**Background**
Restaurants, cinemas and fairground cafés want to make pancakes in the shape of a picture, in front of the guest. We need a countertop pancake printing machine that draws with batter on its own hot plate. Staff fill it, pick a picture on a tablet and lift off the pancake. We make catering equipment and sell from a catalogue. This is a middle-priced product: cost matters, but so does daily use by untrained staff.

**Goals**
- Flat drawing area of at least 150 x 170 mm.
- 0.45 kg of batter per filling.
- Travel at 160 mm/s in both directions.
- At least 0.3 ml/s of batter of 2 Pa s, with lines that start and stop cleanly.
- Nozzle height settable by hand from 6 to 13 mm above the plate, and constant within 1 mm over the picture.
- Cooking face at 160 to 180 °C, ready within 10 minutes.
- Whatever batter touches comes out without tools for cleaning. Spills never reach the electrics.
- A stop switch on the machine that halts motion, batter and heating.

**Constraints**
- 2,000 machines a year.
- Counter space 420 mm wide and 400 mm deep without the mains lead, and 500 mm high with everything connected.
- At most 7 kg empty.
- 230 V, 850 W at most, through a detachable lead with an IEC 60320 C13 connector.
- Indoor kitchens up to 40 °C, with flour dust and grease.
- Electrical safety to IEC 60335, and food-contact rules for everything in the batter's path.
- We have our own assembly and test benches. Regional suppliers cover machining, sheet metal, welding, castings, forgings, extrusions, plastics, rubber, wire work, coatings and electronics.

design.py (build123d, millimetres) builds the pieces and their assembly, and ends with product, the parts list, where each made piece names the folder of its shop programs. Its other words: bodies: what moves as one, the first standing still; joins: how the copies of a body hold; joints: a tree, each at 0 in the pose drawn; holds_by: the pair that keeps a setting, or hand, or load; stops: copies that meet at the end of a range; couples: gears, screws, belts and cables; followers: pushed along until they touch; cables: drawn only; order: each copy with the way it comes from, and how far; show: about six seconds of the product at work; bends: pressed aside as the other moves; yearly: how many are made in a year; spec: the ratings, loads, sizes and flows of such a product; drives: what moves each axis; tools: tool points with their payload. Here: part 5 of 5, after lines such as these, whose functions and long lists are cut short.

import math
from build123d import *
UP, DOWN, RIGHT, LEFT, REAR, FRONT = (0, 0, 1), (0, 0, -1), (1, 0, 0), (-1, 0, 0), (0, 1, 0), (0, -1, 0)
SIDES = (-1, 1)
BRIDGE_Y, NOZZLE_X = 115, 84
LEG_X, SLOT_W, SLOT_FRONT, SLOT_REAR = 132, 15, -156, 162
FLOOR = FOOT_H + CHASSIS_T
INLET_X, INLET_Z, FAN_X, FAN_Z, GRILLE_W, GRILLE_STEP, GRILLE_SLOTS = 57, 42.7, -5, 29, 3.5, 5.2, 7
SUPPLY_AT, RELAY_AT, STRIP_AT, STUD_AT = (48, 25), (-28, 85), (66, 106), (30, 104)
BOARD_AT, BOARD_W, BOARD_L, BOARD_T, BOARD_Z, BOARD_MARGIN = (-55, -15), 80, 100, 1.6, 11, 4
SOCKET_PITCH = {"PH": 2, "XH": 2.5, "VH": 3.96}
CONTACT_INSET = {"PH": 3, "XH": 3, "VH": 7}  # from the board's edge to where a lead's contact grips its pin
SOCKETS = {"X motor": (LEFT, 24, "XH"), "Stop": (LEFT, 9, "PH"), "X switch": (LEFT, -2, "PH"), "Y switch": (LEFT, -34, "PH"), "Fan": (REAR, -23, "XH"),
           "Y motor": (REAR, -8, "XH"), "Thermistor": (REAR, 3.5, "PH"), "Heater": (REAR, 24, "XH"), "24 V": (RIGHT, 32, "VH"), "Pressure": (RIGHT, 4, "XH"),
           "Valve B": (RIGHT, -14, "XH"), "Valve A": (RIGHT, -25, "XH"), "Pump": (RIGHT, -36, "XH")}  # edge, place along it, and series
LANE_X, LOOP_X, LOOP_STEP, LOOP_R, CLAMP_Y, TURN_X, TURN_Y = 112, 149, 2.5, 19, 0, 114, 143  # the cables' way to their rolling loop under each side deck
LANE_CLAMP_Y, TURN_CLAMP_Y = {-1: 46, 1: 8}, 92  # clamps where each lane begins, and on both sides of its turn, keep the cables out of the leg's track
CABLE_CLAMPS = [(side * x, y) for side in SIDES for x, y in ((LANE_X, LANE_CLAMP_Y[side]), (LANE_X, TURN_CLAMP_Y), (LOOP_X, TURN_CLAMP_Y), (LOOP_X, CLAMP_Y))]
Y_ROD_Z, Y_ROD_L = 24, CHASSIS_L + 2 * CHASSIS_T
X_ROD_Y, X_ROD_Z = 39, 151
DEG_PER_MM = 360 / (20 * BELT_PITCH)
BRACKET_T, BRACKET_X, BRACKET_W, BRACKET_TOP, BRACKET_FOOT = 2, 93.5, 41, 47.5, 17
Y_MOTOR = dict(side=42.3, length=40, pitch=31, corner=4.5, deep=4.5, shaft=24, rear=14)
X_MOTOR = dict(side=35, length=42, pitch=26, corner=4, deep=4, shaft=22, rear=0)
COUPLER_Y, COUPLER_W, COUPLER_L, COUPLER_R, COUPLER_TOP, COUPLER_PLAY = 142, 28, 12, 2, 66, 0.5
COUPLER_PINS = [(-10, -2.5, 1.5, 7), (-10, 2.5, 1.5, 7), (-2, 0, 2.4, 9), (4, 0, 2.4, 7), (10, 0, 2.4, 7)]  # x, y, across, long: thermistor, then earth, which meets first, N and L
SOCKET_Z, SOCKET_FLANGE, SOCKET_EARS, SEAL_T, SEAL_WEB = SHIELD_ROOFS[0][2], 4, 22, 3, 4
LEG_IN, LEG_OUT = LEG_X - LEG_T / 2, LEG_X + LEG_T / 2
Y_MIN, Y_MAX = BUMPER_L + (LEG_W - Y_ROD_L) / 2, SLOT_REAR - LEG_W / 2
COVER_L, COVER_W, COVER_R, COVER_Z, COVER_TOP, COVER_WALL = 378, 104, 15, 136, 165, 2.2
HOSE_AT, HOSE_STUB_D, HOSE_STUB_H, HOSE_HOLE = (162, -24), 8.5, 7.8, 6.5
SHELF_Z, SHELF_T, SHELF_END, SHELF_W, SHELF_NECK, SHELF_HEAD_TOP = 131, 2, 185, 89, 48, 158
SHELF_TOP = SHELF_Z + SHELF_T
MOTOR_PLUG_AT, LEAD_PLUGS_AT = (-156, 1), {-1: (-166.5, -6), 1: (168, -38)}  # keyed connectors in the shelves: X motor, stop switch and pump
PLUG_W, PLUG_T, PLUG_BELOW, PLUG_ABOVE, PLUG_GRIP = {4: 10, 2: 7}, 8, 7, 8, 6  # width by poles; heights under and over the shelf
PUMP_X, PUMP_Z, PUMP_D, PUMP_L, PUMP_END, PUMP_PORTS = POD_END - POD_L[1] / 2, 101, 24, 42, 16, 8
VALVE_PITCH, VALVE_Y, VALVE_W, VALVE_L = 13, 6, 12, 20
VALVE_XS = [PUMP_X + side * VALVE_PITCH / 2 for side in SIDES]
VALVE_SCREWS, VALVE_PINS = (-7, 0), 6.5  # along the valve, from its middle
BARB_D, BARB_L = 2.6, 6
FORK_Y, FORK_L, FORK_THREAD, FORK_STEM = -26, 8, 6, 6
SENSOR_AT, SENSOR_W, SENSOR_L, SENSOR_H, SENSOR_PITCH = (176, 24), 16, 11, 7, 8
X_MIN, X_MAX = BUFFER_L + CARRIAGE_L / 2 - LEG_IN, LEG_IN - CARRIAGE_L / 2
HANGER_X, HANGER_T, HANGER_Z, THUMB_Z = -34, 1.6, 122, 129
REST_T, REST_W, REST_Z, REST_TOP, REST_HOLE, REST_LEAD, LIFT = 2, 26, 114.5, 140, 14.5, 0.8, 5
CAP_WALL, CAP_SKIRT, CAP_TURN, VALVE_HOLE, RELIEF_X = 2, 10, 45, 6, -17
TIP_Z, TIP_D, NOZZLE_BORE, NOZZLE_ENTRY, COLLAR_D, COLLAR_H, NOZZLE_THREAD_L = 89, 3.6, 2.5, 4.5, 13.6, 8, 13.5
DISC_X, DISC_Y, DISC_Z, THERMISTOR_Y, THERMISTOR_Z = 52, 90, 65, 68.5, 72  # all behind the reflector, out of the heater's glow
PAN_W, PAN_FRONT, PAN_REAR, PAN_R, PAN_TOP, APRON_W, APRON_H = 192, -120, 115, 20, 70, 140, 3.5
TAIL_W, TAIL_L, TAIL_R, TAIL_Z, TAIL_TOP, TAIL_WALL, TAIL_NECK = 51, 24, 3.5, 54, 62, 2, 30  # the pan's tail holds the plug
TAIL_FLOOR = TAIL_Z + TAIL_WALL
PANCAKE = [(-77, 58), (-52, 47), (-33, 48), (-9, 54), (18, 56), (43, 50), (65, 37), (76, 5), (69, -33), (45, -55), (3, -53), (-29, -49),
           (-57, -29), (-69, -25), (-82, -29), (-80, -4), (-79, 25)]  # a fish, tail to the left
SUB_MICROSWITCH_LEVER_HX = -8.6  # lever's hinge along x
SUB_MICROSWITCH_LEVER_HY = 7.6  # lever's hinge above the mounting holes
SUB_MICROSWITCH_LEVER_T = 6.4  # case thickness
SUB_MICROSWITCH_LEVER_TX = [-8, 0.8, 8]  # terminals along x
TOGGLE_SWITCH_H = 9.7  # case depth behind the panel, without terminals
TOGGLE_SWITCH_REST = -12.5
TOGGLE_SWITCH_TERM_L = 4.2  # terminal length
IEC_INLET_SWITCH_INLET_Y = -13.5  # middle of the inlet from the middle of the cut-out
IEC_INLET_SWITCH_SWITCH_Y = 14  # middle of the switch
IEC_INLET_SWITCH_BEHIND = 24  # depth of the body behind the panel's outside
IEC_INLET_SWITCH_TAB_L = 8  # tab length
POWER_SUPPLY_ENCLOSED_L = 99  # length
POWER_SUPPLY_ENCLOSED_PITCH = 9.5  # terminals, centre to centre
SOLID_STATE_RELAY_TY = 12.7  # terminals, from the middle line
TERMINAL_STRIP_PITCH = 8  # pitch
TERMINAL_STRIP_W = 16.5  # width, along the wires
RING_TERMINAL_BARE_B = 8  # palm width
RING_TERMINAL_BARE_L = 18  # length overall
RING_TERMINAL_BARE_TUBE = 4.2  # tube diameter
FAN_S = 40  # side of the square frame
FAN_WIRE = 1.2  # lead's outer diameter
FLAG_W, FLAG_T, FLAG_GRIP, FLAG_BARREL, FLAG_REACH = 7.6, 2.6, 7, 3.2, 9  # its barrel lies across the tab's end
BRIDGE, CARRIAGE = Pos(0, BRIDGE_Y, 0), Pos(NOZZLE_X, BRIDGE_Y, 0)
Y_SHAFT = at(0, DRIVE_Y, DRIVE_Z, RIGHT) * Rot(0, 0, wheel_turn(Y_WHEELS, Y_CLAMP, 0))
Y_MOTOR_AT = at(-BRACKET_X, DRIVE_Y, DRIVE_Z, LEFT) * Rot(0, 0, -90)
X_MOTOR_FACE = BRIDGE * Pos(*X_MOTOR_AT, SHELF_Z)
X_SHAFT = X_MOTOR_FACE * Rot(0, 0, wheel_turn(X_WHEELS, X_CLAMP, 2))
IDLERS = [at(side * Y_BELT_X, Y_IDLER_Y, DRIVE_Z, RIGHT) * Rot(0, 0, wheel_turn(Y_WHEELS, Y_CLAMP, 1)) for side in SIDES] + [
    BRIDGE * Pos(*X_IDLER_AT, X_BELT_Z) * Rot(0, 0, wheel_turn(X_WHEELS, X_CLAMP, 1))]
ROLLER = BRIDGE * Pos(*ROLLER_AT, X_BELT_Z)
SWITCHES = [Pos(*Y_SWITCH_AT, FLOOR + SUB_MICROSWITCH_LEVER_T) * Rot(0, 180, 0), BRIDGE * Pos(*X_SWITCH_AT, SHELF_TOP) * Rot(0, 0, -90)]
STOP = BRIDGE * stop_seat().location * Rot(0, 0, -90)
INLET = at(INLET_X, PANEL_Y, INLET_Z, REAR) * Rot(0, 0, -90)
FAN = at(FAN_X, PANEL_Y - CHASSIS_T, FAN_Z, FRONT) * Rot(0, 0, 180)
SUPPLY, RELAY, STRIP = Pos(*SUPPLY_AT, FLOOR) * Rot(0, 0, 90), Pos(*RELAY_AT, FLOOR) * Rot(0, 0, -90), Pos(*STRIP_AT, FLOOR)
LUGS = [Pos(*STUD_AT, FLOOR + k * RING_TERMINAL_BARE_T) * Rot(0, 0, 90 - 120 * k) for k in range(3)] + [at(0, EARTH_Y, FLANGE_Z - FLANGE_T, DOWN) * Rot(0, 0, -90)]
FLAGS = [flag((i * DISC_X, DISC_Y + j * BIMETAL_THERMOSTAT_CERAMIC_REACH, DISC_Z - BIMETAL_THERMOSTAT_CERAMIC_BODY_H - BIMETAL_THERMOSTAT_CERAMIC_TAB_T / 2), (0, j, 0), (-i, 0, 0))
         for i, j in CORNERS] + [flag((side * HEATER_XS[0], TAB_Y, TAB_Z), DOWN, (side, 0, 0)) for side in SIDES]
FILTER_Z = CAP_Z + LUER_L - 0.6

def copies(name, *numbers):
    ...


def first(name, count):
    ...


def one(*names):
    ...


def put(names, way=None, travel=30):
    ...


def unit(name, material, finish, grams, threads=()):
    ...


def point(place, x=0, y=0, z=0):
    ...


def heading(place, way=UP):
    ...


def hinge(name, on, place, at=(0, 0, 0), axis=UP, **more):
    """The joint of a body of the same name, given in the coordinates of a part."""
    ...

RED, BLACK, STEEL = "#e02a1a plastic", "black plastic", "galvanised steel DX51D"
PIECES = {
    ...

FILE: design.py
    "Pancake": {**unit("pancake", "batter", "#f2d272 paint", 40), "prop": True},  # printed by the machine, not bought
}

INLET_UNIT, SUPPLY_UNIT = one("Mains inlet", "Mains rocker"), one("Power supply", "Power supply flap")
RELAY_UNIT, STRIP_UNIT = one("Heater relay", "Heater relay base", "Heater relay terminals", "Heater relay lamp"), one("Terminal strip", "Terminal strip tubes", "Terminal strip clamps")
STOP_UNIT = one("Stop switch", "Stop switch bush", "Stop switch terminals", "Stop switch lever")
X_MOTOR_UNIT = one("X motor", "X motor stator", "X motor shaft")


def switch_unit(k):
    return [f"Limit switch-{k}", f"Limit switch terminals-{k}", f"Limit switch lever-{k}"]


def pulley_unit(k):
    return [f"Pulley-{k}", f"Pulley set screws-{k}"]


def idler_steps(k, out):
    return {"group": f"idler {k}", "steps": [
        put(copies("Idler bracket", k)), put(copies("Idler bracket nut", 2 * k - 1, 2 * k), UP), put([f"Idler-{k}", f"Idler sleeve-{k}"], out),
        put(copies("Y idler screw", k), out), put(copies("Y idler nut", k), [-c for c in out])]}


def leg_steps(k, out):
    inward, four = [-c for c in out], range(4 * k - 3, 4 * k + 1)
    return {"group": f"leg {k}", "steps": [
        put(copies("Leg half", 2 * k - 1)), put(copies("Keeper insert", 2 * k - 1, 2 * k), inward), put(copies("Y bush", 2 * k - 1, 2 * k), out),
        put(copies("Leg half", 2 * k), out), put(copies("Leg bolt", *four), out), put(copies("Leg nut", *four), inward), put(copies("Y rod", k), REAR, 340),
        put(copies("Y bumper", k), FRONT)]}


BODIES = {
    "frame": ["Chassis-1"],
    "y shaft": one("Y motor shaft", "Coupling", "Coupling set screws", "Cross shaft", "Bearing inner ring") + pulley_unit(1) + pulley_unit(2),
    "left idler": ["Idler-1"], "right idler": ["Idler-2"], "y switch": ["Limit switch lever-1"], "mains switch": ["Mains rocker-1"], "fan": ["Fan rotor-1"],
    "bridge": first("Leg half", 4) + first("Y bush", 4) + first("Leg bolt", 8) + first("Leg nut", 8) + first("Belt keeper", 2) + first("Keeper insert", 4) + first("Keeper screw", 4)
    + first("Shelf bolt", 8) + first("X motor screw", 4) + first("X rod", 2) + first("X rod screw", 4) + first("Cover insert", 4) + first("Pod screw", 4) + first("Pump cradle", 2)
    + first("Shelf nut", 8) + first("Valve screw", 4) + first("X switch screw", 2) + switch_unit(2)[:2] + STOP_UNIT[:3] + X_MOTOR_UNIT[:2] + ["Idler sleeve-3", "Switch nut plate-2"]
    + first("Pod top screw", 2) + first("Sensor screw", 2) + first("Lead socket", 2) + first("Lead plug", 2) + one("Motor socket", "Motor plug", "Stop switch nut")
    + one("Motor shelf", "Pump shelf", "Guide roller sleeve", "Guide roller screw", "X idler screw", "X idler lock screw", "Guide roller nut", "Idler nut plate", "X belt")
    + one("Bridge cover", "Motor pod", "Pump pod", "Air pump", "Pump clip", "Pump clip screw", "Pump standoff", "Pump standoff screw")
    + one("Suction valve", "Pressure valve", "Pressure sensor", "Hose fork", "Hose fork nut", "Hose sleeve"),
    "x shaft": ["X motor shaft-1"] + pulley_unit(3), "x idler": ["Idler-3"], "x roller": ["Guide roller-1"], "x switch": ["Limit switch lever-2"], "stop switch": ["Stop switch lever-1"],
    "carriage": one("Carriage", "Bottle plunger", "Thumb screw", "Thumb screw nut") + first("X bush", 4) + first("X bush ring", 4) + ["Belt keeper-3"] + copies("Keeper insert", 5, 6) + first("X keeper screw", 2),
    "bottle": one("Bottle rest", "Bottle", "Nozzle", "Cap", "Cap gasket", "Air filter", "Relief valve", "Drip cap"),
}

CLINCHED = first("Board standoff", 4) + first("Relay nut", 2) + first("Strip nut", 2) + ["Earth stud-1"]

ORDER = [
    put(["Chassis-1"]), put(CLINCHED, DOWN), put(first("Foot", 4), DOWN), put(first("Cable clamp", len(CABLE_CLAMPS)), UP),
    put(SUPPLY_UNIT, UP, 60), put(first("Supply screw", 4), DOWN),
    put(RELAY_UNIT, UP, 60), put(first("Relay washer", 2), UP), put(first("Relay lock washer", 2), UP), put(first("Relay screw", 2), UP),
    put(["Earth lug-1"], UP), put(["Earth lug-2"], UP), put(["Earth lug-3"], UP), put(["Earth lock washer-1"], UP),
    put(["Earth nut-1"], UP), put(STRIP_UNIT, UP, 60), put(first("Strip screw", 2), UP),
    put(["Controller board-1"], UP, 60), put(first("Board screw", 4), UP), put(switch_unit(1), UP, 60), put(["Switch nut plate-1"], UP),
    put(first("Y switch screw", 2), DOWN),
    {"group": "y motor", "steps": [
        put(["Drive bracket-1"]), put(copies("Drive bracket nut", 1, 2), UP), put(one("Y motor", "Y motor stator", "Y motor shaft"), RIGHT), put(first("Y motor screw", 4), LEFT),
        put(pulley_unit(1), LEFT), put(one("Coupling", "Coupling set screws"), RIGHT)]},
    put(["@y motor"], UP, 60), put(copies("Drive bracket screw", 1, 2), DOWN),
    {"group": "bracket", "steps": [put(["Drive bracket-2"]), put(copies("Drive bracket nut", 3, 4), UP)]},
    {"group": "cross shaft", "steps": [
        put(["Bearing housing-1"]), put(one("Bearing outer ring", "Bearing inner ring"), RIGHT), put(["Cross shaft-1"], LEFT, 60),
        put(["@bracket"], RIGHT), put(first("Housing screw", 2), RIGHT), put(pulley_unit(2), RIGHT)]},
    {"put": ["@cross shaft"], "path": [[14, 0, 0], [0, -12, 0], [0, 0, 60]]}, put(copies("Drive bracket screw", 3, 4), DOWN),
    {"group": "shaft guard", "steps": [
        put(["Shaft guard-1"]), put(first("Shaft guard nut", 3), UP), put(first("Socket nut", 2), DOWN), put(["Griddle socket-1"], UP), put(first("Socket screw", 2), UP),
        put(["Socket seal-1"], UP)]},
    put(one("Fan", "Fan rotor"), UP, 60), put(first("Fan screw", 4), REAR), put(["@shaft guard"], UP, 70), put(first("Shaft guard screw", 3), DOWN), put(INLET_UNIT, REAR, 50),
    idler_steps(1, LEFT), put(["@idler 1"], UP, 60), idler_steps(2, RIGHT), put(["@idler 2"], UP, 60), put(first("Idler bracket screw", 4), DOWN),
    leg_steps(1, LEFT), put(["@leg 1"], UP, 60), leg_steps(2, RIGHT), put(["@leg 2"], UP, 60),
    put(copies("Y rod screw", 1, 3), FRONT), put(copies("Y rod screw", 2, 4), REAR),
    {"put": first("Y belt", 2), "in_place": "threaded"},
    {"put": ["Belt keeper-1"], "path": [[5, 0, 0], [0, 0, 30]]}, put(copies("Keeper screw", 1, 2), RIGHT, 13),
    {"put": ["Belt keeper-2"], "path": [[-5, 0, 0], [0, 0, 30]]}, put(copies("Keeper screw", 3, 4), LEFT, 13),
    {"group": "shell", "steps": [put(["Base shell-1"]), put(one("Left dust lip", "Right dust lip"), DOWN, 70)]},
    put(["@shell"], UP, 170), put(first("Shell screw", 4), DOWN, 60),
    {"group": "motor pod", "steps": [put(["Motor pod-1"]),
        {"put": STOP_UNIT, "path": [heading(STOP, (0, 0, -9.5)), heading(STOP * Rot(0, TOGGLE_SWITCH_REST, 0), (0, 0, -14)), [0, 0, 40]]},
        {"put": ["Stop switch nut-1"], "path": [heading(STOP, (0, 0, 7.5)), heading(STOP * Rot(0, TOGGLE_SWITCH_REST, 0), (0, 0, 20))]}]},
    {"group": "motor shelf", "steps": [
        put(["Motor shelf-1"]), put(copies("Shelf nut", 1, 2, 3, 4), LEFT), put(["Motor socket-1", "Lead socket-1"], DOWN),
        put(X_MOTOR_UNIT, DOWN), put(first("X motor screw", 4), UP), put(pulley_unit(3), UP), put(one("Guide roller", "Guide roller sleeve"), UP),
        put(["Guide roller screw-1"], UP), put(["Guide roller nut-1"], DOWN, 50), put(switch_unit(2), UP), put(["Switch nut plate-2"], DOWN), put(first("X switch screw", 2), UP),
        put(["@motor pod"], DOWN, 60), put(["Pod top screw-1"], UP)]},
    put(["@motor shelf"], LEFT, 60), put(copies("Shelf bolt", 1, 2, 3, 4), RIGHT),
    {"group": "pump shelf", "steps": [
        put(["Pump shelf-1"]), put(copies("Shelf nut", 5, 6, 7, 8), RIGHT), put(["Lead socket-2"], DOWN), put(["Pressure sensor-1"], UP), put(first("Sensor screw", 2), DOWN),
        put(["Idler-3", "Idler sleeve-3"], UP), put(["Idler nut plate-1"], DOWN), put(one("X idler screw", "X idler lock screw"), UP),
        put(["Pump standoff-1"], DOWN), put(["Pump standoff screw-1"], UP),
        put(one("Suction valve", "Pressure valve", "Hose fork"), DOWN), put(first("Valve screw", 4), UP), put(["Hose fork nut-1"], UP),
        put(["Pump clip-1"], DOWN), put(["Pump clip screw-1"], DOWN), put(["Air pump-1"], FRONT, 50), put(["Pump cradle-1"], FRONT), put(["Pump cradle-2"], REAR),
        put(["Pump pod-1"], DOWN, 60), put(["Pod top screw-2"], UP)]},
    put(["@pump shelf"], RIGHT, 60), put(copies("Shelf bolt", 5, 6, 7, 8), LEFT), put(["Motor plug-1"] + first("Lead plug", 2), UP),
    {"group": "carriage", "steps": [
        put(["Carriage-1"]), put(copies("X bush", 1, 2), LEFT), put(copies("X bush", 3, 4), RIGHT),
        put(copies("X bush ring", 1, 2), LEFT), put(copies("X bush ring", 3, 4), RIGHT), {"put": ["Bottle plunger-1"], "path": [[-12, 0, 0], [0, 0, 20]]},
        put(["Thumb screw nut-1"], DOWN), put(["Bottle rest-1"], DOWN), put(["Thumb screw-1"], LEFT), put(first("X rod", 2), LEFT, 280)]},
    put(["@carriage"], UP, 70), put(copies("X rod screw", 1, 2), LEFT), put(copies("X rod screw", 3, 4), RIGHT),
    {"group": "keeper", "steps": [put(["Belt keeper-3"]), put(copies("Keeper insert", 5, 6), DOWN)]},
    put(["@keeper"], DOWN, 15), put(first("X keeper screw", 2), UP), {"put": ["X belt-1"], "in_place": "threaded"},
    {"group": "cover", "steps": [put(["Bridge cover-1"]), put(first("Cover insert", 4), DOWN), put(["Hose sleeve-1"], UP)]},
    put(["@cover"], UP, 40), put(first("Pod screw", 4), DOWN, 55),

    {"group": "plate", "steps": [
        put(["Griddle plate-1"]), put(["Heater bar-1"], DOWN), put(["Heater-1"], DOWN), put(first("Heater flange screw", 2), DOWN),
        put(first("Heater bar spacer", 2), DOWN), put(["Heater bar-2"], DOWN), put(first("Heater bar screw", 2), DOWN),
        put(one("Thermostat", "Thermostat cap", "Thermostat bracket", "Thermostat tabs"), DOWN),
        put(one("Thermal cut-out", "Thermal cut-out cap", "Thermal cut-out bracket", "Thermal cut-out tabs"), DOWN), put(first("Thermostat screw", 4), DOWN),
        put(["Thermistor-1"], DOWN), put(["Griddle earth lug-1"], DOWN), put(["Griddle earth washer-1"], DOWN), put(["Earth screw-1"], DOWN),
        put(copies("Receptacle", 1, 3), FRONT, 12), put(copies("Receptacle", 2, 4), REAR, 12), put(copies("Receptacle", 5, 6), DOWN, 12)]},
    {"group": "griddle", "steps": [
        put(["Heater housing-1"]), put(["Griddle plug-1"], UP), put(["Terminal cover-1"], UP), put(first("Terminal cover screw", 2), DOWN), put(["Insulation-1"], UP),
        put(first("Ceramic spacer", 4), UP), put(["Reflector-1"], UP), put(["@plate"], UP, 40), put(first("Plate screw", 4), DOWN)]},
    *[{"put": [name], "path": [[0, 0, 24], [0, -340, 0]]} for name in ("Well liner-1", "@griddle")],
    {"group": "cap", "steps": [put(["Cap-1"]), put(["Cap gasket-1"], DOWN), put(["Relief valve-1"], UP), put(["Air filter-1"], UP), put(["Drip cap-1"], UP)]},
    {"group": "bottle", "steps": [
        put(["Bottle-1"]), put(["Nozzle-1"], DOWN), {**put(["@cap"], UP), "turn": {"at": point(CARRIAGE), "axis": list(UP), "angle": CAP_TURN}}]},
    put(["@bottle"], UP, 90), put(["Pancake-1"], UP),
]


def cable(d, finish, *way):
    return {"d": d, "finish": finish, "through": [[body, [round(c, 2) for c in place], list(direction)] for body, place, direction in way]}


def base(x, y, z, direction):
    return "frame", (x, y, z), direction


def bridge(x, y, z, direction):
    return "bridge", (x, y + BRIDGE_Y, z), direction


def shelf_connector(at, above):
    """The top of a plug in a shelf, or the bottom of its socket."""
    return bridge(*at, SHELF_TOP + PLUG_ABOVE + PLUG_GRIP if above else SHELF_Z - PLUG_BELOW, DOWN)


def socket(name, leaving=True, aside=0):
    """At the contacts of one of the board's keyed sockets; aside counts pitches from its middle."""
    out, middle, series = SOCKETS[name]
    along, inset = middle + aside * SOCKET_PITCH[series], CONTACT_INSET[series]
    x, y = (out[0] * (BOARD_W / 2 - inset), along) if out[0] else (along, out[1] * (BOARD_L / 2 - inset))
    return base(BOARD_AT[0] + x, BOARD_AT[1] + y, BOARD_Z + BOARD_T + 3.5, out if leaving else [-c for c in out])


def loom(name, side, lane, aside=0):
    """From a socket along the floor from clamp to clamp, over the drive bracket's foot and round behind the leg, through the rolling loop, up the leg and out at its top."""
    start, low, out, k = socket(name, True, aside), FLOOR + 2.5, (side, 0, 0), lane * LOOP_STEP
    y, inner, outer, bend = start[1][1], side * (LANE_X - k), side * (LOOP_X + k), CLAMP_Y - 30
    y = min(y, SUPPLY_AT[1] - POWER_SUPPLY_ENCLOSED_L / 2 - 2) if side > 0 else y  # in front of the supply
    across = [base(5, y, low, RIGHT), base(inner - 22, y, low, RIGHT)] if side > 0 else []
    turn = side * (TURN_X - k)
    return [start, *across, base(inner, y + 24, low, REAR), base(inner, TURN_CLAMP_Y + 10, low, REAR), base(turn, TURN_Y, low + BRACKET_T, REAR),
            base((turn + outer) / 2, TURN_Y + abs(outer - turn) / 2, low, out), base(outer, TURN_Y, low, FRONT), base(outer, CLAMP_Y + 10, low, FRONT), base(outer, CLAMP_Y - 10, low, FRONT),
            base(outer, bend, low, FRONT), base(outer, bend - LOOP_R, low + LOOP_R, UP), base(outer, bend, low + 2 * LOOP_R, REAR),
            bridge(outer, -28, low + 2 * LOOP_R, REAR), bridge(side * (LEG_OUT + 2), k - 5, 48, (-0.75 * side, 0.55, 0.4)), bridge(side * LEG_X, k, 61, UP),
            bridge(side * LEG_X, k, 139, UP), bridge(side * (LEG_X + 10), k, 149, out)]


def inlet_tab(x, y, direction):
    return base(*point(INLET, x, IEC_INLET_SWITCH_INLET_Y + y, -IEC_INLET_SWITCH_BEHIND - IEC_INLET_SWITCH_TAB_L), direction)


def supply_terminal(k, direction):
    """Terminals 0 to 4 are L, N, earth, minus and plus."""
    return base(*point(SUPPLY, 44.3, k * POWER_SUPPLY_ENCLOSED_PITCH - 33.25, 18.3), direction)


def strip_pole(k, side, direction):
    return base(*point(STRIP, k * TERMINAL_STRIP_PITCH, side * (TERMINAL_STRIP_W / 2 - 2), 3.4), direction)


def lug_end(k, leaving):
    return base(*point(LUGS[k], RING_TERMINAL_BARE_L - RING_TERMINAL_BARE_B / 2, 0, RING_TERMINAL_BARE_TUBE / 2), heading(LUGS[k], RIGHT if leaving else LEFT))


def relay_screw(end, side, direction):
    return base(*point(RELAY, end * 24.3, side * SOLID_STATE_RELAY_TY, 17.3), direction)


def flag_end(k, leaving):
    return base(*point(FLAGS[k], FLAG_REACH - 1, FLAG_BARREL / 2), heading(FLAGS[k], RIGHT if leaving else LEFT))


def socket_lead(pin, direction):
    return base(COUPLER_PINS[pin][0], COUPLER_Y - COUPLER_L / 2 - SEAL_WEB, SOCKET_Z + SOCKET_FLANGE / 2, direction)


def plug_lead(pin):
    """From the griddle's plug along the channel in the tail."""
    x, z = COUPLER_PINS[pin][0], (TAIL_FLOOR + TAIL_TOP) / 2
    return base(x, COUPLER_Y - COUPLER_L / 2 - 2.5, z, FRONT), base(x, PAN_REAR + 2, z, FRONT)


# Rails
#   230 V, 3.7 A   inlet > fuse T5A > two-pole switch > terminal strip > supply, and > solid state relay > socket and plug > cut-out > thermostat > heater 800 W; 1 mm2, glass-braided in the griddle
#   earth          inlet > stud in the chassis > supply, and > socket and plug > one screw through the heater's flange into the plate; 1 mm2
#   24 V, 2.2 A    supply > board, fused at 2 A; 0.5 mm2. It feeds the fan, and behind the stop relay both drivers, pump, valves and the heater's relay, 1.4 A in all
#   3.3 V, 0.5 A   converter on the board > controller module, drivers' inputs, switches, pressure sensor and thermistor
# Loads and inputs
#   Y and X motor, 1.5 A peak each         one DRV8825 module each, with its heat sink, a twisted pair of 0.25 mm2 to each winding; the X motor's through the left leg
#   pump 85 mA, two valves 65 mA each      one MOSFET and flyback diode each, 2 x 0.14 mm2 through the right leg
#   fan 50 mA                              runs whenever the mains switch is on, two wires
#   heater's solid state relay 12 mA       MOSFET, two wires
#   stop switch                            in series with the stop relay's coil, 2 x 0.14 mm2 through the left leg
#   X and Y limit switches, thermistor     controller inputs with pull-ups, two cores each; homing ends at 10 mm/s, which stops within 0.05
#   pressure sensor                        analogue input, 3 x 0.14 mm2 through the right leg
# Plugs at the board
#   VH, 2 poles   supply                               XH, 2 poles   24 V loads: pump, valves, fan, heater's relay
#   PH, 3 poles   stop switch, on the outer two        XH, 3 poles   pressure sensor
#   PH, 2 poles   limit switches and thermistor        XH, 4 poles   motors
# Heat: thermistor and relay hold the cooking face at 160 to 180 C; the controller allows for the thermistor's seat, which is 12 to 14 K cooler.
#   The seats under the trough stay below 160 C; there the thermostat opens at 180 and the cut-out at 210, only if these fail.
# Air: the valves suck, press, or shut the bottle off (suction valve alone powered); the controller pulses them to hold a pressure by the sensor.
#   At rest that is minus the batter's head, 0.4 to 2.3 kPa, which it works out from the air in the bottle, by the time that the pump takes for 1 kPa.
#   To draw it is 2 to 8 kPa more, as the operator sets it: 4.3 kPa gives 0.3 ml/s of batter of 2 Pa s. The relief valve stays shut in both.
# The mains leads are as long as drawn, and all are laid before the shell goes on. The inlet's tabs take insulated push-on receptacles, which are not drawn
LIVE, NEUTRAL, EARTH, GREY, HOSE = "brown plastic", "blue plastic", "green plastic", "grey plastic", "white rubber"
VALVE_Z = SHELF_Z - VALVE_W / 2
CABLES = [
    cable(2.2, LIVE, inlet_tab(7, -2, FRONT), base(INLET_X - 2.5, 130, 47, RIGHT), inlet_tab(4, 24, REAR)),
    cable(2.2, NEUTRAL, inlet_tab(-7, -2, FRONT), base(INLET_X - 2.5, 130, 37, RIGHT), inlet_tab(-4, 24, REAR)),
    cable(2.2, LIVE, inlet_tab(4, 31, FRONT), base(78, 126, 30, (0, -0.1, -1)), strip_pole(1, 1, FRONT)),
    cable(2.2, NEUTRAL, inlet_tab(-4, 31, FRONT), base(68, 125, 26, (-0.4, -0.1, -1)), strip_pole(-1, 1, FRONT)),
    cable(2.2, LIVE, strip_pole(1, -1, FRONT), supply_terminal(0, FRONT)),
    cable(2.2, NEUTRAL, strip_pole(-1, -1, FRONT), supply_terminal(1, FRONT)),
    cable(2.2, EARTH, inlet_tab(0, 2, FRONT), base(38, 126.5, 28, (-0.3, 0, -1)), lug_end(0, False)),
    cable(2.2, EARTH, lug_end(1, True), supply_terminal(2, FRONT)),
    cable(2.2, EARTH, lug_end(2, True), base(2, 102, 16, (-0.2, 1, 0.4)), base(-2, 125, 34, (0, 0.2, 1)), socket_lead(2, REAR)),
    cable(2.2, LIVE, strip_pole(1, -1, FRONT), base(68, 90, 19, (-0.7, 0, 0.7)), base(36, 98, 28, (-1, 0.2, 0.1)), base(-4, 107, 32, (-1, 0.2, 0)), relay_screw(-1, 1, DOWN)),
    cable(2.2, LIVE, socket_lead(4, FRONT), base(8, 126.5, 33, (-0.3, 0, -1)), base(-8, 126, 22, LEFT), base(-30, 122, 24, (-1, -0.3, 0.1)), relay_screw(-1, -1, (-0.1, -1, -0.3))),
    cable(2.2, NEUTRAL, socket_lead(3, FRONT), base(8, 123.5, 35, (0.6, -0.3, -0.7)), base(44, 121, 16, (1, 0, -0.4)), strip_pole(-1, 1, FRONT)),
    cable(1.6, "white plastic", socket_lead(0, FRONT), base(-13, 125, 37, (-0.3, -0.6, -0.7)), base(-22, 112, 34.5, (-0.3, -1, 0)), base(-40, 58, 32, (-0.4, -1, -0.2)), socket("Thermistor", False)),
    *[cable(1.2, colour, base(*point(FAN, side * FAN_WIRE / 2, 1 - FAN_S / 2, FAN_WIRE / 2), UP), base(-12, 167, 54 - side * 0.6, LEFT), base(-26, 163, 52 - side * 0.6, (-1, -0.5, -0.3)),
            base(-42 + side * 0.6, 142, 42, FRONT), base(-44 + side * 0.6, 130, 41.5, (-0.1, -1, -0.3)), base(-48 + side * 0.6, 119, 34, (-0.3, -1, -0.2)),
            base(-66 + side * 0.6, 66, 30, (-0.4, -1, -0.2)), socket("Fan", False, side / 2)) for side, colour in zip(SIDES, (BLACK, "red plastic"))],
    # In the griddle, all behind the reflector
    cable(2.2, LIVE, *plug_lead(4), base(14, 108.5, 56.5, (1, -0.5, -0.4)), flag_end(3, False)),
    cable(2.2, LIVE, flag_end(2, True), flag_end(0, False)),
    cable(2.2, LIVE, flag_end(1, True), flag_end(4, False)),
    cable(2.2, NEUTRAL, *plug_lead(3), base(20, 108, 63, (1, -0.2, 0)), base(30, 104.5, 58, (0, -0.4, -1)), flag_end(5, False)),
    cable(2.2, EARTH, *plug_lead(2), lug_end(3, False)),
    cable(1.6, "white plastic", *plug_lead(0), base(-4, 104, 54, (0.4, -1, -0.4)), base(0, 84, 53, FRONT), base(0, THERMISTOR_Y, THERMISTOR_Z - 8, UP)),
    cable(1.8, "red plastic", supply_terminal(4, REAR), base(30, 80, 21, LEFT), base(3, 60, 17, FRONT), base(3, 32, 17, FRONT), socket("24 V", False, -0.5)),
    cable(1.8, BLACK, supply_terminal(3, REAR), base(33, 84, 19, LEFT), base(0, 60, 17, FRONT), base(0, 32, 17, FRONT), socket("24 V", False, 0.5)),
    *[cable(1.4, colour, socket("Heater", True, side / 2), base(RELAY_AT[0] + side * SOLID_STATE_RELAY_TY, RELAY_AT[1] - 27, FLOOR + 16, REAR)) for side, colour in zip(SIDES, (BLACK, "red plastic"))],
    *[cable(2.2, GREY, socket("Y motor", True, side), base(*point(Y_MOTOR_AT, 3 * side, -Y_MOTOR["side"] / 2 - 5, 4.5 - Y_MOTOR["length"]), REAR)) for side in SIDES],
    cable(1.2, GREY, socket("Y switch", True, 0.5), base(-111, -68, 6, FRONT), base(-112, -150, 7, FRONT), base(*point(SWITCHES[0], -7.7, -6, SUB_MICROSWITCH_LEVER_T / 2), LEFT)),
    cable(1.2, GREY, socket("Y switch", True, -0.5), base(-109, -68, 6, FRONT), base(-110, -153, 7, FRONT), base(-118, -162, 7.5, LEFT), base(-127, -162, 7.5, LEFT),
          base(*point(SWITCHES[0], 8, -8.5, SUB_MICROSWITCH_LEVER_T / 2), REAR)),
    *[cable(2.2, GREY, *loom("X motor", -1, 1 + side / 2, side), bridge(-151, 1.5 + 1.3 * side, 153, LEFT), shelf_connector((MOTOR_PLUG_AT[0], MOTOR_PLUG_AT[1] + 1.5 * side), True))
      for side in SIDES],
    *[cable(2.2, GREY, shelf_connector((MOTOR_PLUG_AT[0] + 1.5 * side, MOTOR_PLUG_AT[1]), False), bridge(-159 + 1.5 * side, -7, 104, (-0.4, 0, -1)),
            ("bridge", point(X_MOTOR_FACE, 3 * side, -X_MOTOR["side"] / 2 - 5, 4.5 - X_MOTOR["length"]), REAR)) for side in SIDES],
    cable(2.2, GREY, *loom("Stop", -1, -0.5), bridge(-158, -5, 155, (-1, -0.2, 0)), shelf_connector(LEAD_PLUGS_AT[-1], True)),
    # The stop switch's lead hangs in a loop, so that its socket is snapped in before the pod goes on
    cable(2.2, GREY, shelf_connector(LEAD_PLUGS_AT[-1], False), bridge(-167, -12, 101, (0, -0.3, -1)), bridge(-165, -24, 91, (0.4, -1, 0)), bridge(-157, -30, 101, (0.2, 0.3, 1)),
          bridge(-159, -19, 116, (-0.4, 0.2, 1)), ("bridge", point(STOP, -2.35, 0, 1 - TOGGLE_SWITCH_H - TOGGLE_SWITCH_TERM_L), FRONT)),
    # The X switch's two cores leave their sheath on the shelf
    cable(2.2, GREY, *loom("X switch", -1, -1.5), bridge(-153, -10, 147, (-1, -0.5, -0.3))),
    *[cable(1, GREY, bridge(-153, -10 + 0.6 * side, 147, (-1, -0.5, -0.3)), bridge(-166 - side, -15, 140, (-0.4, -1, -0.4)),
            ("bridge", point(SWITCHES[1], x, -8.5, SUB_MICROSWITCH_LEVER_T / 2), (0.7, -0.7, 0))) for side, x in zip(SIDES, SUB_MICROSWITCH_LEVER_TX[::2])],
    cable(2.2, GREY, *loom("Pump", 1, -1.5), bridge(152, -16, 151, FRONT), bridge(160, -35, 156, (0.9, -0.5, 0)), shelf_connector(LEAD_PLUGS_AT[1], True)),
    cable(2.2, GREY, shelf_connector(LEAD_PLUGS_AT[1], False), bridge(PUMP_X, PUMP_END - PUMP_L - 2.5, PUMP_Z + 1, (0, 0.6, -0.8))),
    *[cable(2.2, GREY, *loom(name, 1, lane), bridge(x - 7, 7 + 2 * lane, 148, (0.7, 0.45, -0.35)), bridge(x, VALVE_Y + VALVE_PINS, SHELF_Z + 5, DOWN))
      for name, lane, x in zip(("Valve A", "Valve B"), (-0.5, 0.5), VALVE_XS)],
    cable(2.2, GREY, *loom("Pressure", 1, 1.5), bridge(164, 17, 153, (0.8, 0.6, 0)), bridge(SENSOR_AT[0] - SENSOR_PITCH / 2, SENSOR_AT[1], SHELF_TOP + SENSOR_H + 2, DOWN)),
    # Air: each port of the pump to its valve, both valves to the fork, the fork to the sensor and to the bottle's filter
    *[cable(3.2, HOSE, bridge(PUMP_X + side * PUMP_PORTS / 2, PUMP_END + BARB_L, PUMP_Z, REAR),
            bridge((x + PUMP_X + side * PUMP_PORTS / 2) / 2, PUMP_END + BARB_L + 12, (PUMP_Z + VALVE_Z) / 2, ((x - PUMP_X - side * PUMP_PORTS / 2) / 20, 0, 1)),
            bridge(x, VALVE_Y + VALVE_L / 2 + BARB_L, VALVE_Z, FRONT)) for side, x in zip(SIDES, VALVE_XS)],
    *[cable(3.2, HOSE, bridge(x, VALVE_Y - VALVE_L / 2 - BARB_L, VALVE_Z, FRONT), bridge(x, FORK_Y + FORK_L / 2 + BARB_L, VALVE_Z, FRONT)) for x in VALVE_XS],
    cable(3.2, HOSE, bridge(VALVE_XS[1], FORK_Y, SHELF_TOP + 1 + BARB_L, UP), bridge(180, -10, 157, (0.2, 1, 0)), bridge(182, 12, 158, REAR),
          bridge(SENSOR_AT[0] + SENSOR_PITCH / 2, SENSOR_AT[1], SHELF_TOP + SENSOR_H + BARB_L, DOWN)),
    cable(4, HOSE, bridge(VALVE_XS[0], FORK_Y, SHELF_Z + FORK_STEM + BARB_L, UP), bridge(*HOSE_AT, COVER_TOP - COVER_WALL - 3, UP), bridge(*HOSE_AT, COVER_TOP + HOSE_STUB_H + 1, UP),
          ("bottle", point(CARRIAGE, 39, -12, FILTER_Z + 95), (-1, 0.3, 0)), ("bottle", point(CARRIAGE, z=FILTER_Z + 9 + BARB_L), DOWN)),
]

LEVER = dict(at=(SUB_MICROSWITCH_LEVER_HX, SUB_MICROSWITCH_LEVER_HY, SUB_MICROSWITCH_LEVER_T / 2), axis=DOWN, range=[0, 10.5])
Y_RANGE, X_RANGE = [Y_MIN - BRIDGE_Y, Y_MAX - BRIDGE_Y], [X_MIN - NOZZLE_X, X_MAX - NOZZLE_X]
SHELF_CONNECTORS = [("Motor", 1, "Motor"), ("Lead", 1, "Motor"), ("Lead", 2, "Pump")]
OUTLINE = [PANCAKE[k] for k in (0, 2, 4, 6, 8, 9, 11, 13, 14, 0)]

product = {
    "name": "Pancake printer",
    "yearly": 2000,
    "pieces": PIECES,
    "bodies": BODIES,
    "joins": [[name, "Chassis-1", "press"] for name in CLINCHED]
    + [[f"{bracket} nut-{k + 1}", f"{bracket}-{k // 2 + 1}", "press"] for bracket in ("Drive bracket", "Idler bracket") for k in range(4)]
    + [[f"Shelf nut-{k + 1}", one("Motor shelf", "Pump shelf")[k // 4], "press"] for k in range(8)]
    + [[name, "Shaft guard-1", "press"] for name in first("Shaft guard nut", 3) + first("Socket nut", 2)]
    + [[f"{name} socket-{k}", f"{end} shelf-1", "snap"] for name, k, end in SHELF_CONNECTORS] + [[f"{name} plug-{k}", f"{name} socket-{k}", "press"] for name, k, _ in SHELF_CONNECTORS]
    + [[name, "Chassis-1", "glue"] for name in first("Foot", 4) + first("Cable clamp", len(CABLE_CLAMPS))] + [[f"Y bumper-{k}", f"Y rod-{k}", "glue"] for k in (1, 2)]
    + [[name, "Base shell-1", "glue"] for name in one("Left dust lip", "Right dust lip")]
    + [["Bearing outer ring-1", "Bearing housing-1", "press"], ["Bearing inner ring-1", "Cross shaft-1", "glue"]]  # retaining compound, so that no groove weakens the shaft
    + [[name, "Carriage-1", "press"] for name in first("X bush", 4) + first("X bush ring", 4) + ["Bottle plunger-1"]]
    + [[f"Keeper insert-{k}", seat, "press"] for k, seat in enumerate(copies("Leg half", 1, 1, 3, 3) + copies("Belt keeper", 3, 3), 1)]
    + [[name, "Bridge cover-1", "press"] for name in first("Cover insert", 4)]
    + [[name, "Air pump-1", "press"] for name in first("Pump cradle", 2)] + [["Pump clip-1", "Air pump-1", "clamp"]]
    + [[f"Receptacle-{k}", tabs, "press"] for k, tabs in enumerate(one(*2 * ["Thermostat tabs"], *2 * ["Thermal cut-out tabs"], *2 * ["Heater"]), 1)]
    + [["Mains inlet-1", "Chassis-1", "snap"], ["Hose sleeve-1", "Bridge cover-1", "snap"], ["Air filter-1", "Cap-1", "press"], ["Relief valve-1", "Cap-1", "snap"],
       ["Drip cap-1", "Cap-1", "press"], ["Bottle-1", "Bottle rest-1", "rests"], ["Well liner-1", "Base shell-1", "rests"], ["Heater housing-1", "Well liner-1", "rests"],
       ["Pancake-1", "Griddle plate-1", "rests"]],
    "joints": [
        {"name": "y", "type": "slide", "on": "frame", "moves": "bridge", "at": [-LEG_X, BRIDGE_Y, Y_ROD_Z], "axis": list(REAR), "range": Y_RANGE},
        {"name": "x", "type": "slide", "on": "bridge", "moves": "carriage", "at": [NOZZLE_X, BRIDGE_Y + X_ROD_Y, X_ROD_Z], "axis": list(RIGHT), "range": X_RANGE},
        {"name": "nozzle height", "type": "slide", "on": "carriage", "moves": "bottle", "at": point(CARRIAGE, HANGER_X, 0, THUMB_Z), "axis": list(UP),
         "range": [-LIFT, LIFT], "holds_by": ["Thumb screw-1", "Bottle rest-1"]},
        hinge("y shaft", "frame", Y_SHAFT), hinge("left idler", "frame", IDLERS[0]), hinge("right idler", "frame", IDLERS[1]), hinge("fan", "frame", FAN),
        hinge("x shaft", "bridge", X_SHAFT), hinge("x idler", "bridge", IDLERS[2]), hinge("x roller", "bridge", ROLLER),
        hinge("y switch", "frame", SWITCHES[0], **LEVER), hinge("x switch", "bridge", SWITCHES[1], **LEVER),
        hinge("stop switch", "bridge", STOP, (0, 0, 6.9), REAR, range=[0, 25], holds_by=["Stop switch lever-1", "Stop switch bush-1"]),
        hinge("mains switch", "frame", INLET, (0, IEC_INLET_SWITCH_SWITCH_Y, 2), REAR, range=[0, 18], holds_by=["Mains rocker-1", "Mains inlet-1"]),
    ],
    "stops": [{"joint": "y", "at": end, "between": ["Leg half-1", stop]} for end, stop in zip(Y_RANGE, one("Y bumper", "Base shell"))]
    + [{"joint": "x", "at": end, "between": ["Carriage-1", leg]} for end, leg in zip(X_RANGE, copies("Leg half", 1, 3))]
    + [{"joint": "nozzle height", "at": end, "between": ["Bottle rest-1", "Thumb screw-1"]} for end in (-LIFT, LIFT)],
    "couples": [
        {"follows": "y shaft", "drive": "y", "ratio": -DEG_PER_MM, "between": ["Pulley-1", "Leg half-1"], "belt": "Y belt-1"},
        {"follows": "y shaft", "drive": "y", "ratio": -DEG_PER_MM, "between": ["Pulley-2", "Leg half-3"], "belt": "Y belt-2"},
        {"follows": "left idler", "drive": "y shaft", "between": ["Idler-1", "Pulley-1"], "belt": "Y belt-1"},
        {"follows": "right idler", "drive": "y shaft", "between": ["Idler-2", "Pulley-2"], "belt": "Y belt-2"},
        {"follows": "x shaft", "drive": "x", "ratio": DEG_PER_MM, "between": ["Pulley-3", "Carriage-1"], "belt": "X belt-1"},
        {"follows": "x idler", "drive": "x shaft", "between": ["Idler-3", "Pulley-3"], "belt": "X belt-1"},
        {"follows": "x roller", "drive": "x shaft", "between": ["Guide roller-1", "Pulley-3"], "belt": "X belt-1", "crossed": True},
    ],
    "followers": [{"joint": "y switch", "between": ["Limit switch lever-1", "Leg half-1"], "toward": -1},
                  {"joint": "x switch", "between": ["Limit switch lever-2", "Carriage-1"], "toward": -1}],
    "bends": [[lip, half] for lip, k in (("Left dust lip-1", 1), ("Right dust lip-1", 3)) for half in copies("Leg half", k, k + 1)],
    "cables": CABLES,
    "order": ORDER,
    # Peak: the motor's torque in microsteps at the driver's 1.5 A, over the pulley's radius; rated: 0.7 of it. At 1 m/s2, Y needs 6 N and X 3 N
    "drives": [{"joint": "y", "by": ["Y motor-1", "Y motor shaft-1"], "rated": 29, "peak": 41, "speed": 160},
               {"joint": "x", "by": ["X motor-1", "X motor shaft-1"], "rated": 19, "peak": 27, "speed": 160}],
    "tools": [{"on": "Nozzle-1", "at": point(CARRIAGE, z=TIP_Z), "payload_kg": 0.45}],
    "show": [{"move": {"x": x - NOZZLE_X, "y": y - BRIDGE_Y}, "seconds": 0.5 if k else 1.2, "steady": k > 0} for k, (x, y) in enumerate(OUTLINE)]
    + [{"move": {"x": 0, "y": 0}, "seconds": 1.2}],
    "spec": {"grams": 5800,
             "size": [COVER_L, None, None], "volts": 230, "watts": 850, "hot": {"Heater-1": 800, "Griddle plate-1": 180},
             "flows": [{"of": "batter", "bar": 0.05, "in": point(CARRIAGE, z=FILTER_Z + 9), "out": point(CARRIAGE, z=TIP_Z + 1), "bore": NOZZLE_BORE}]},
}
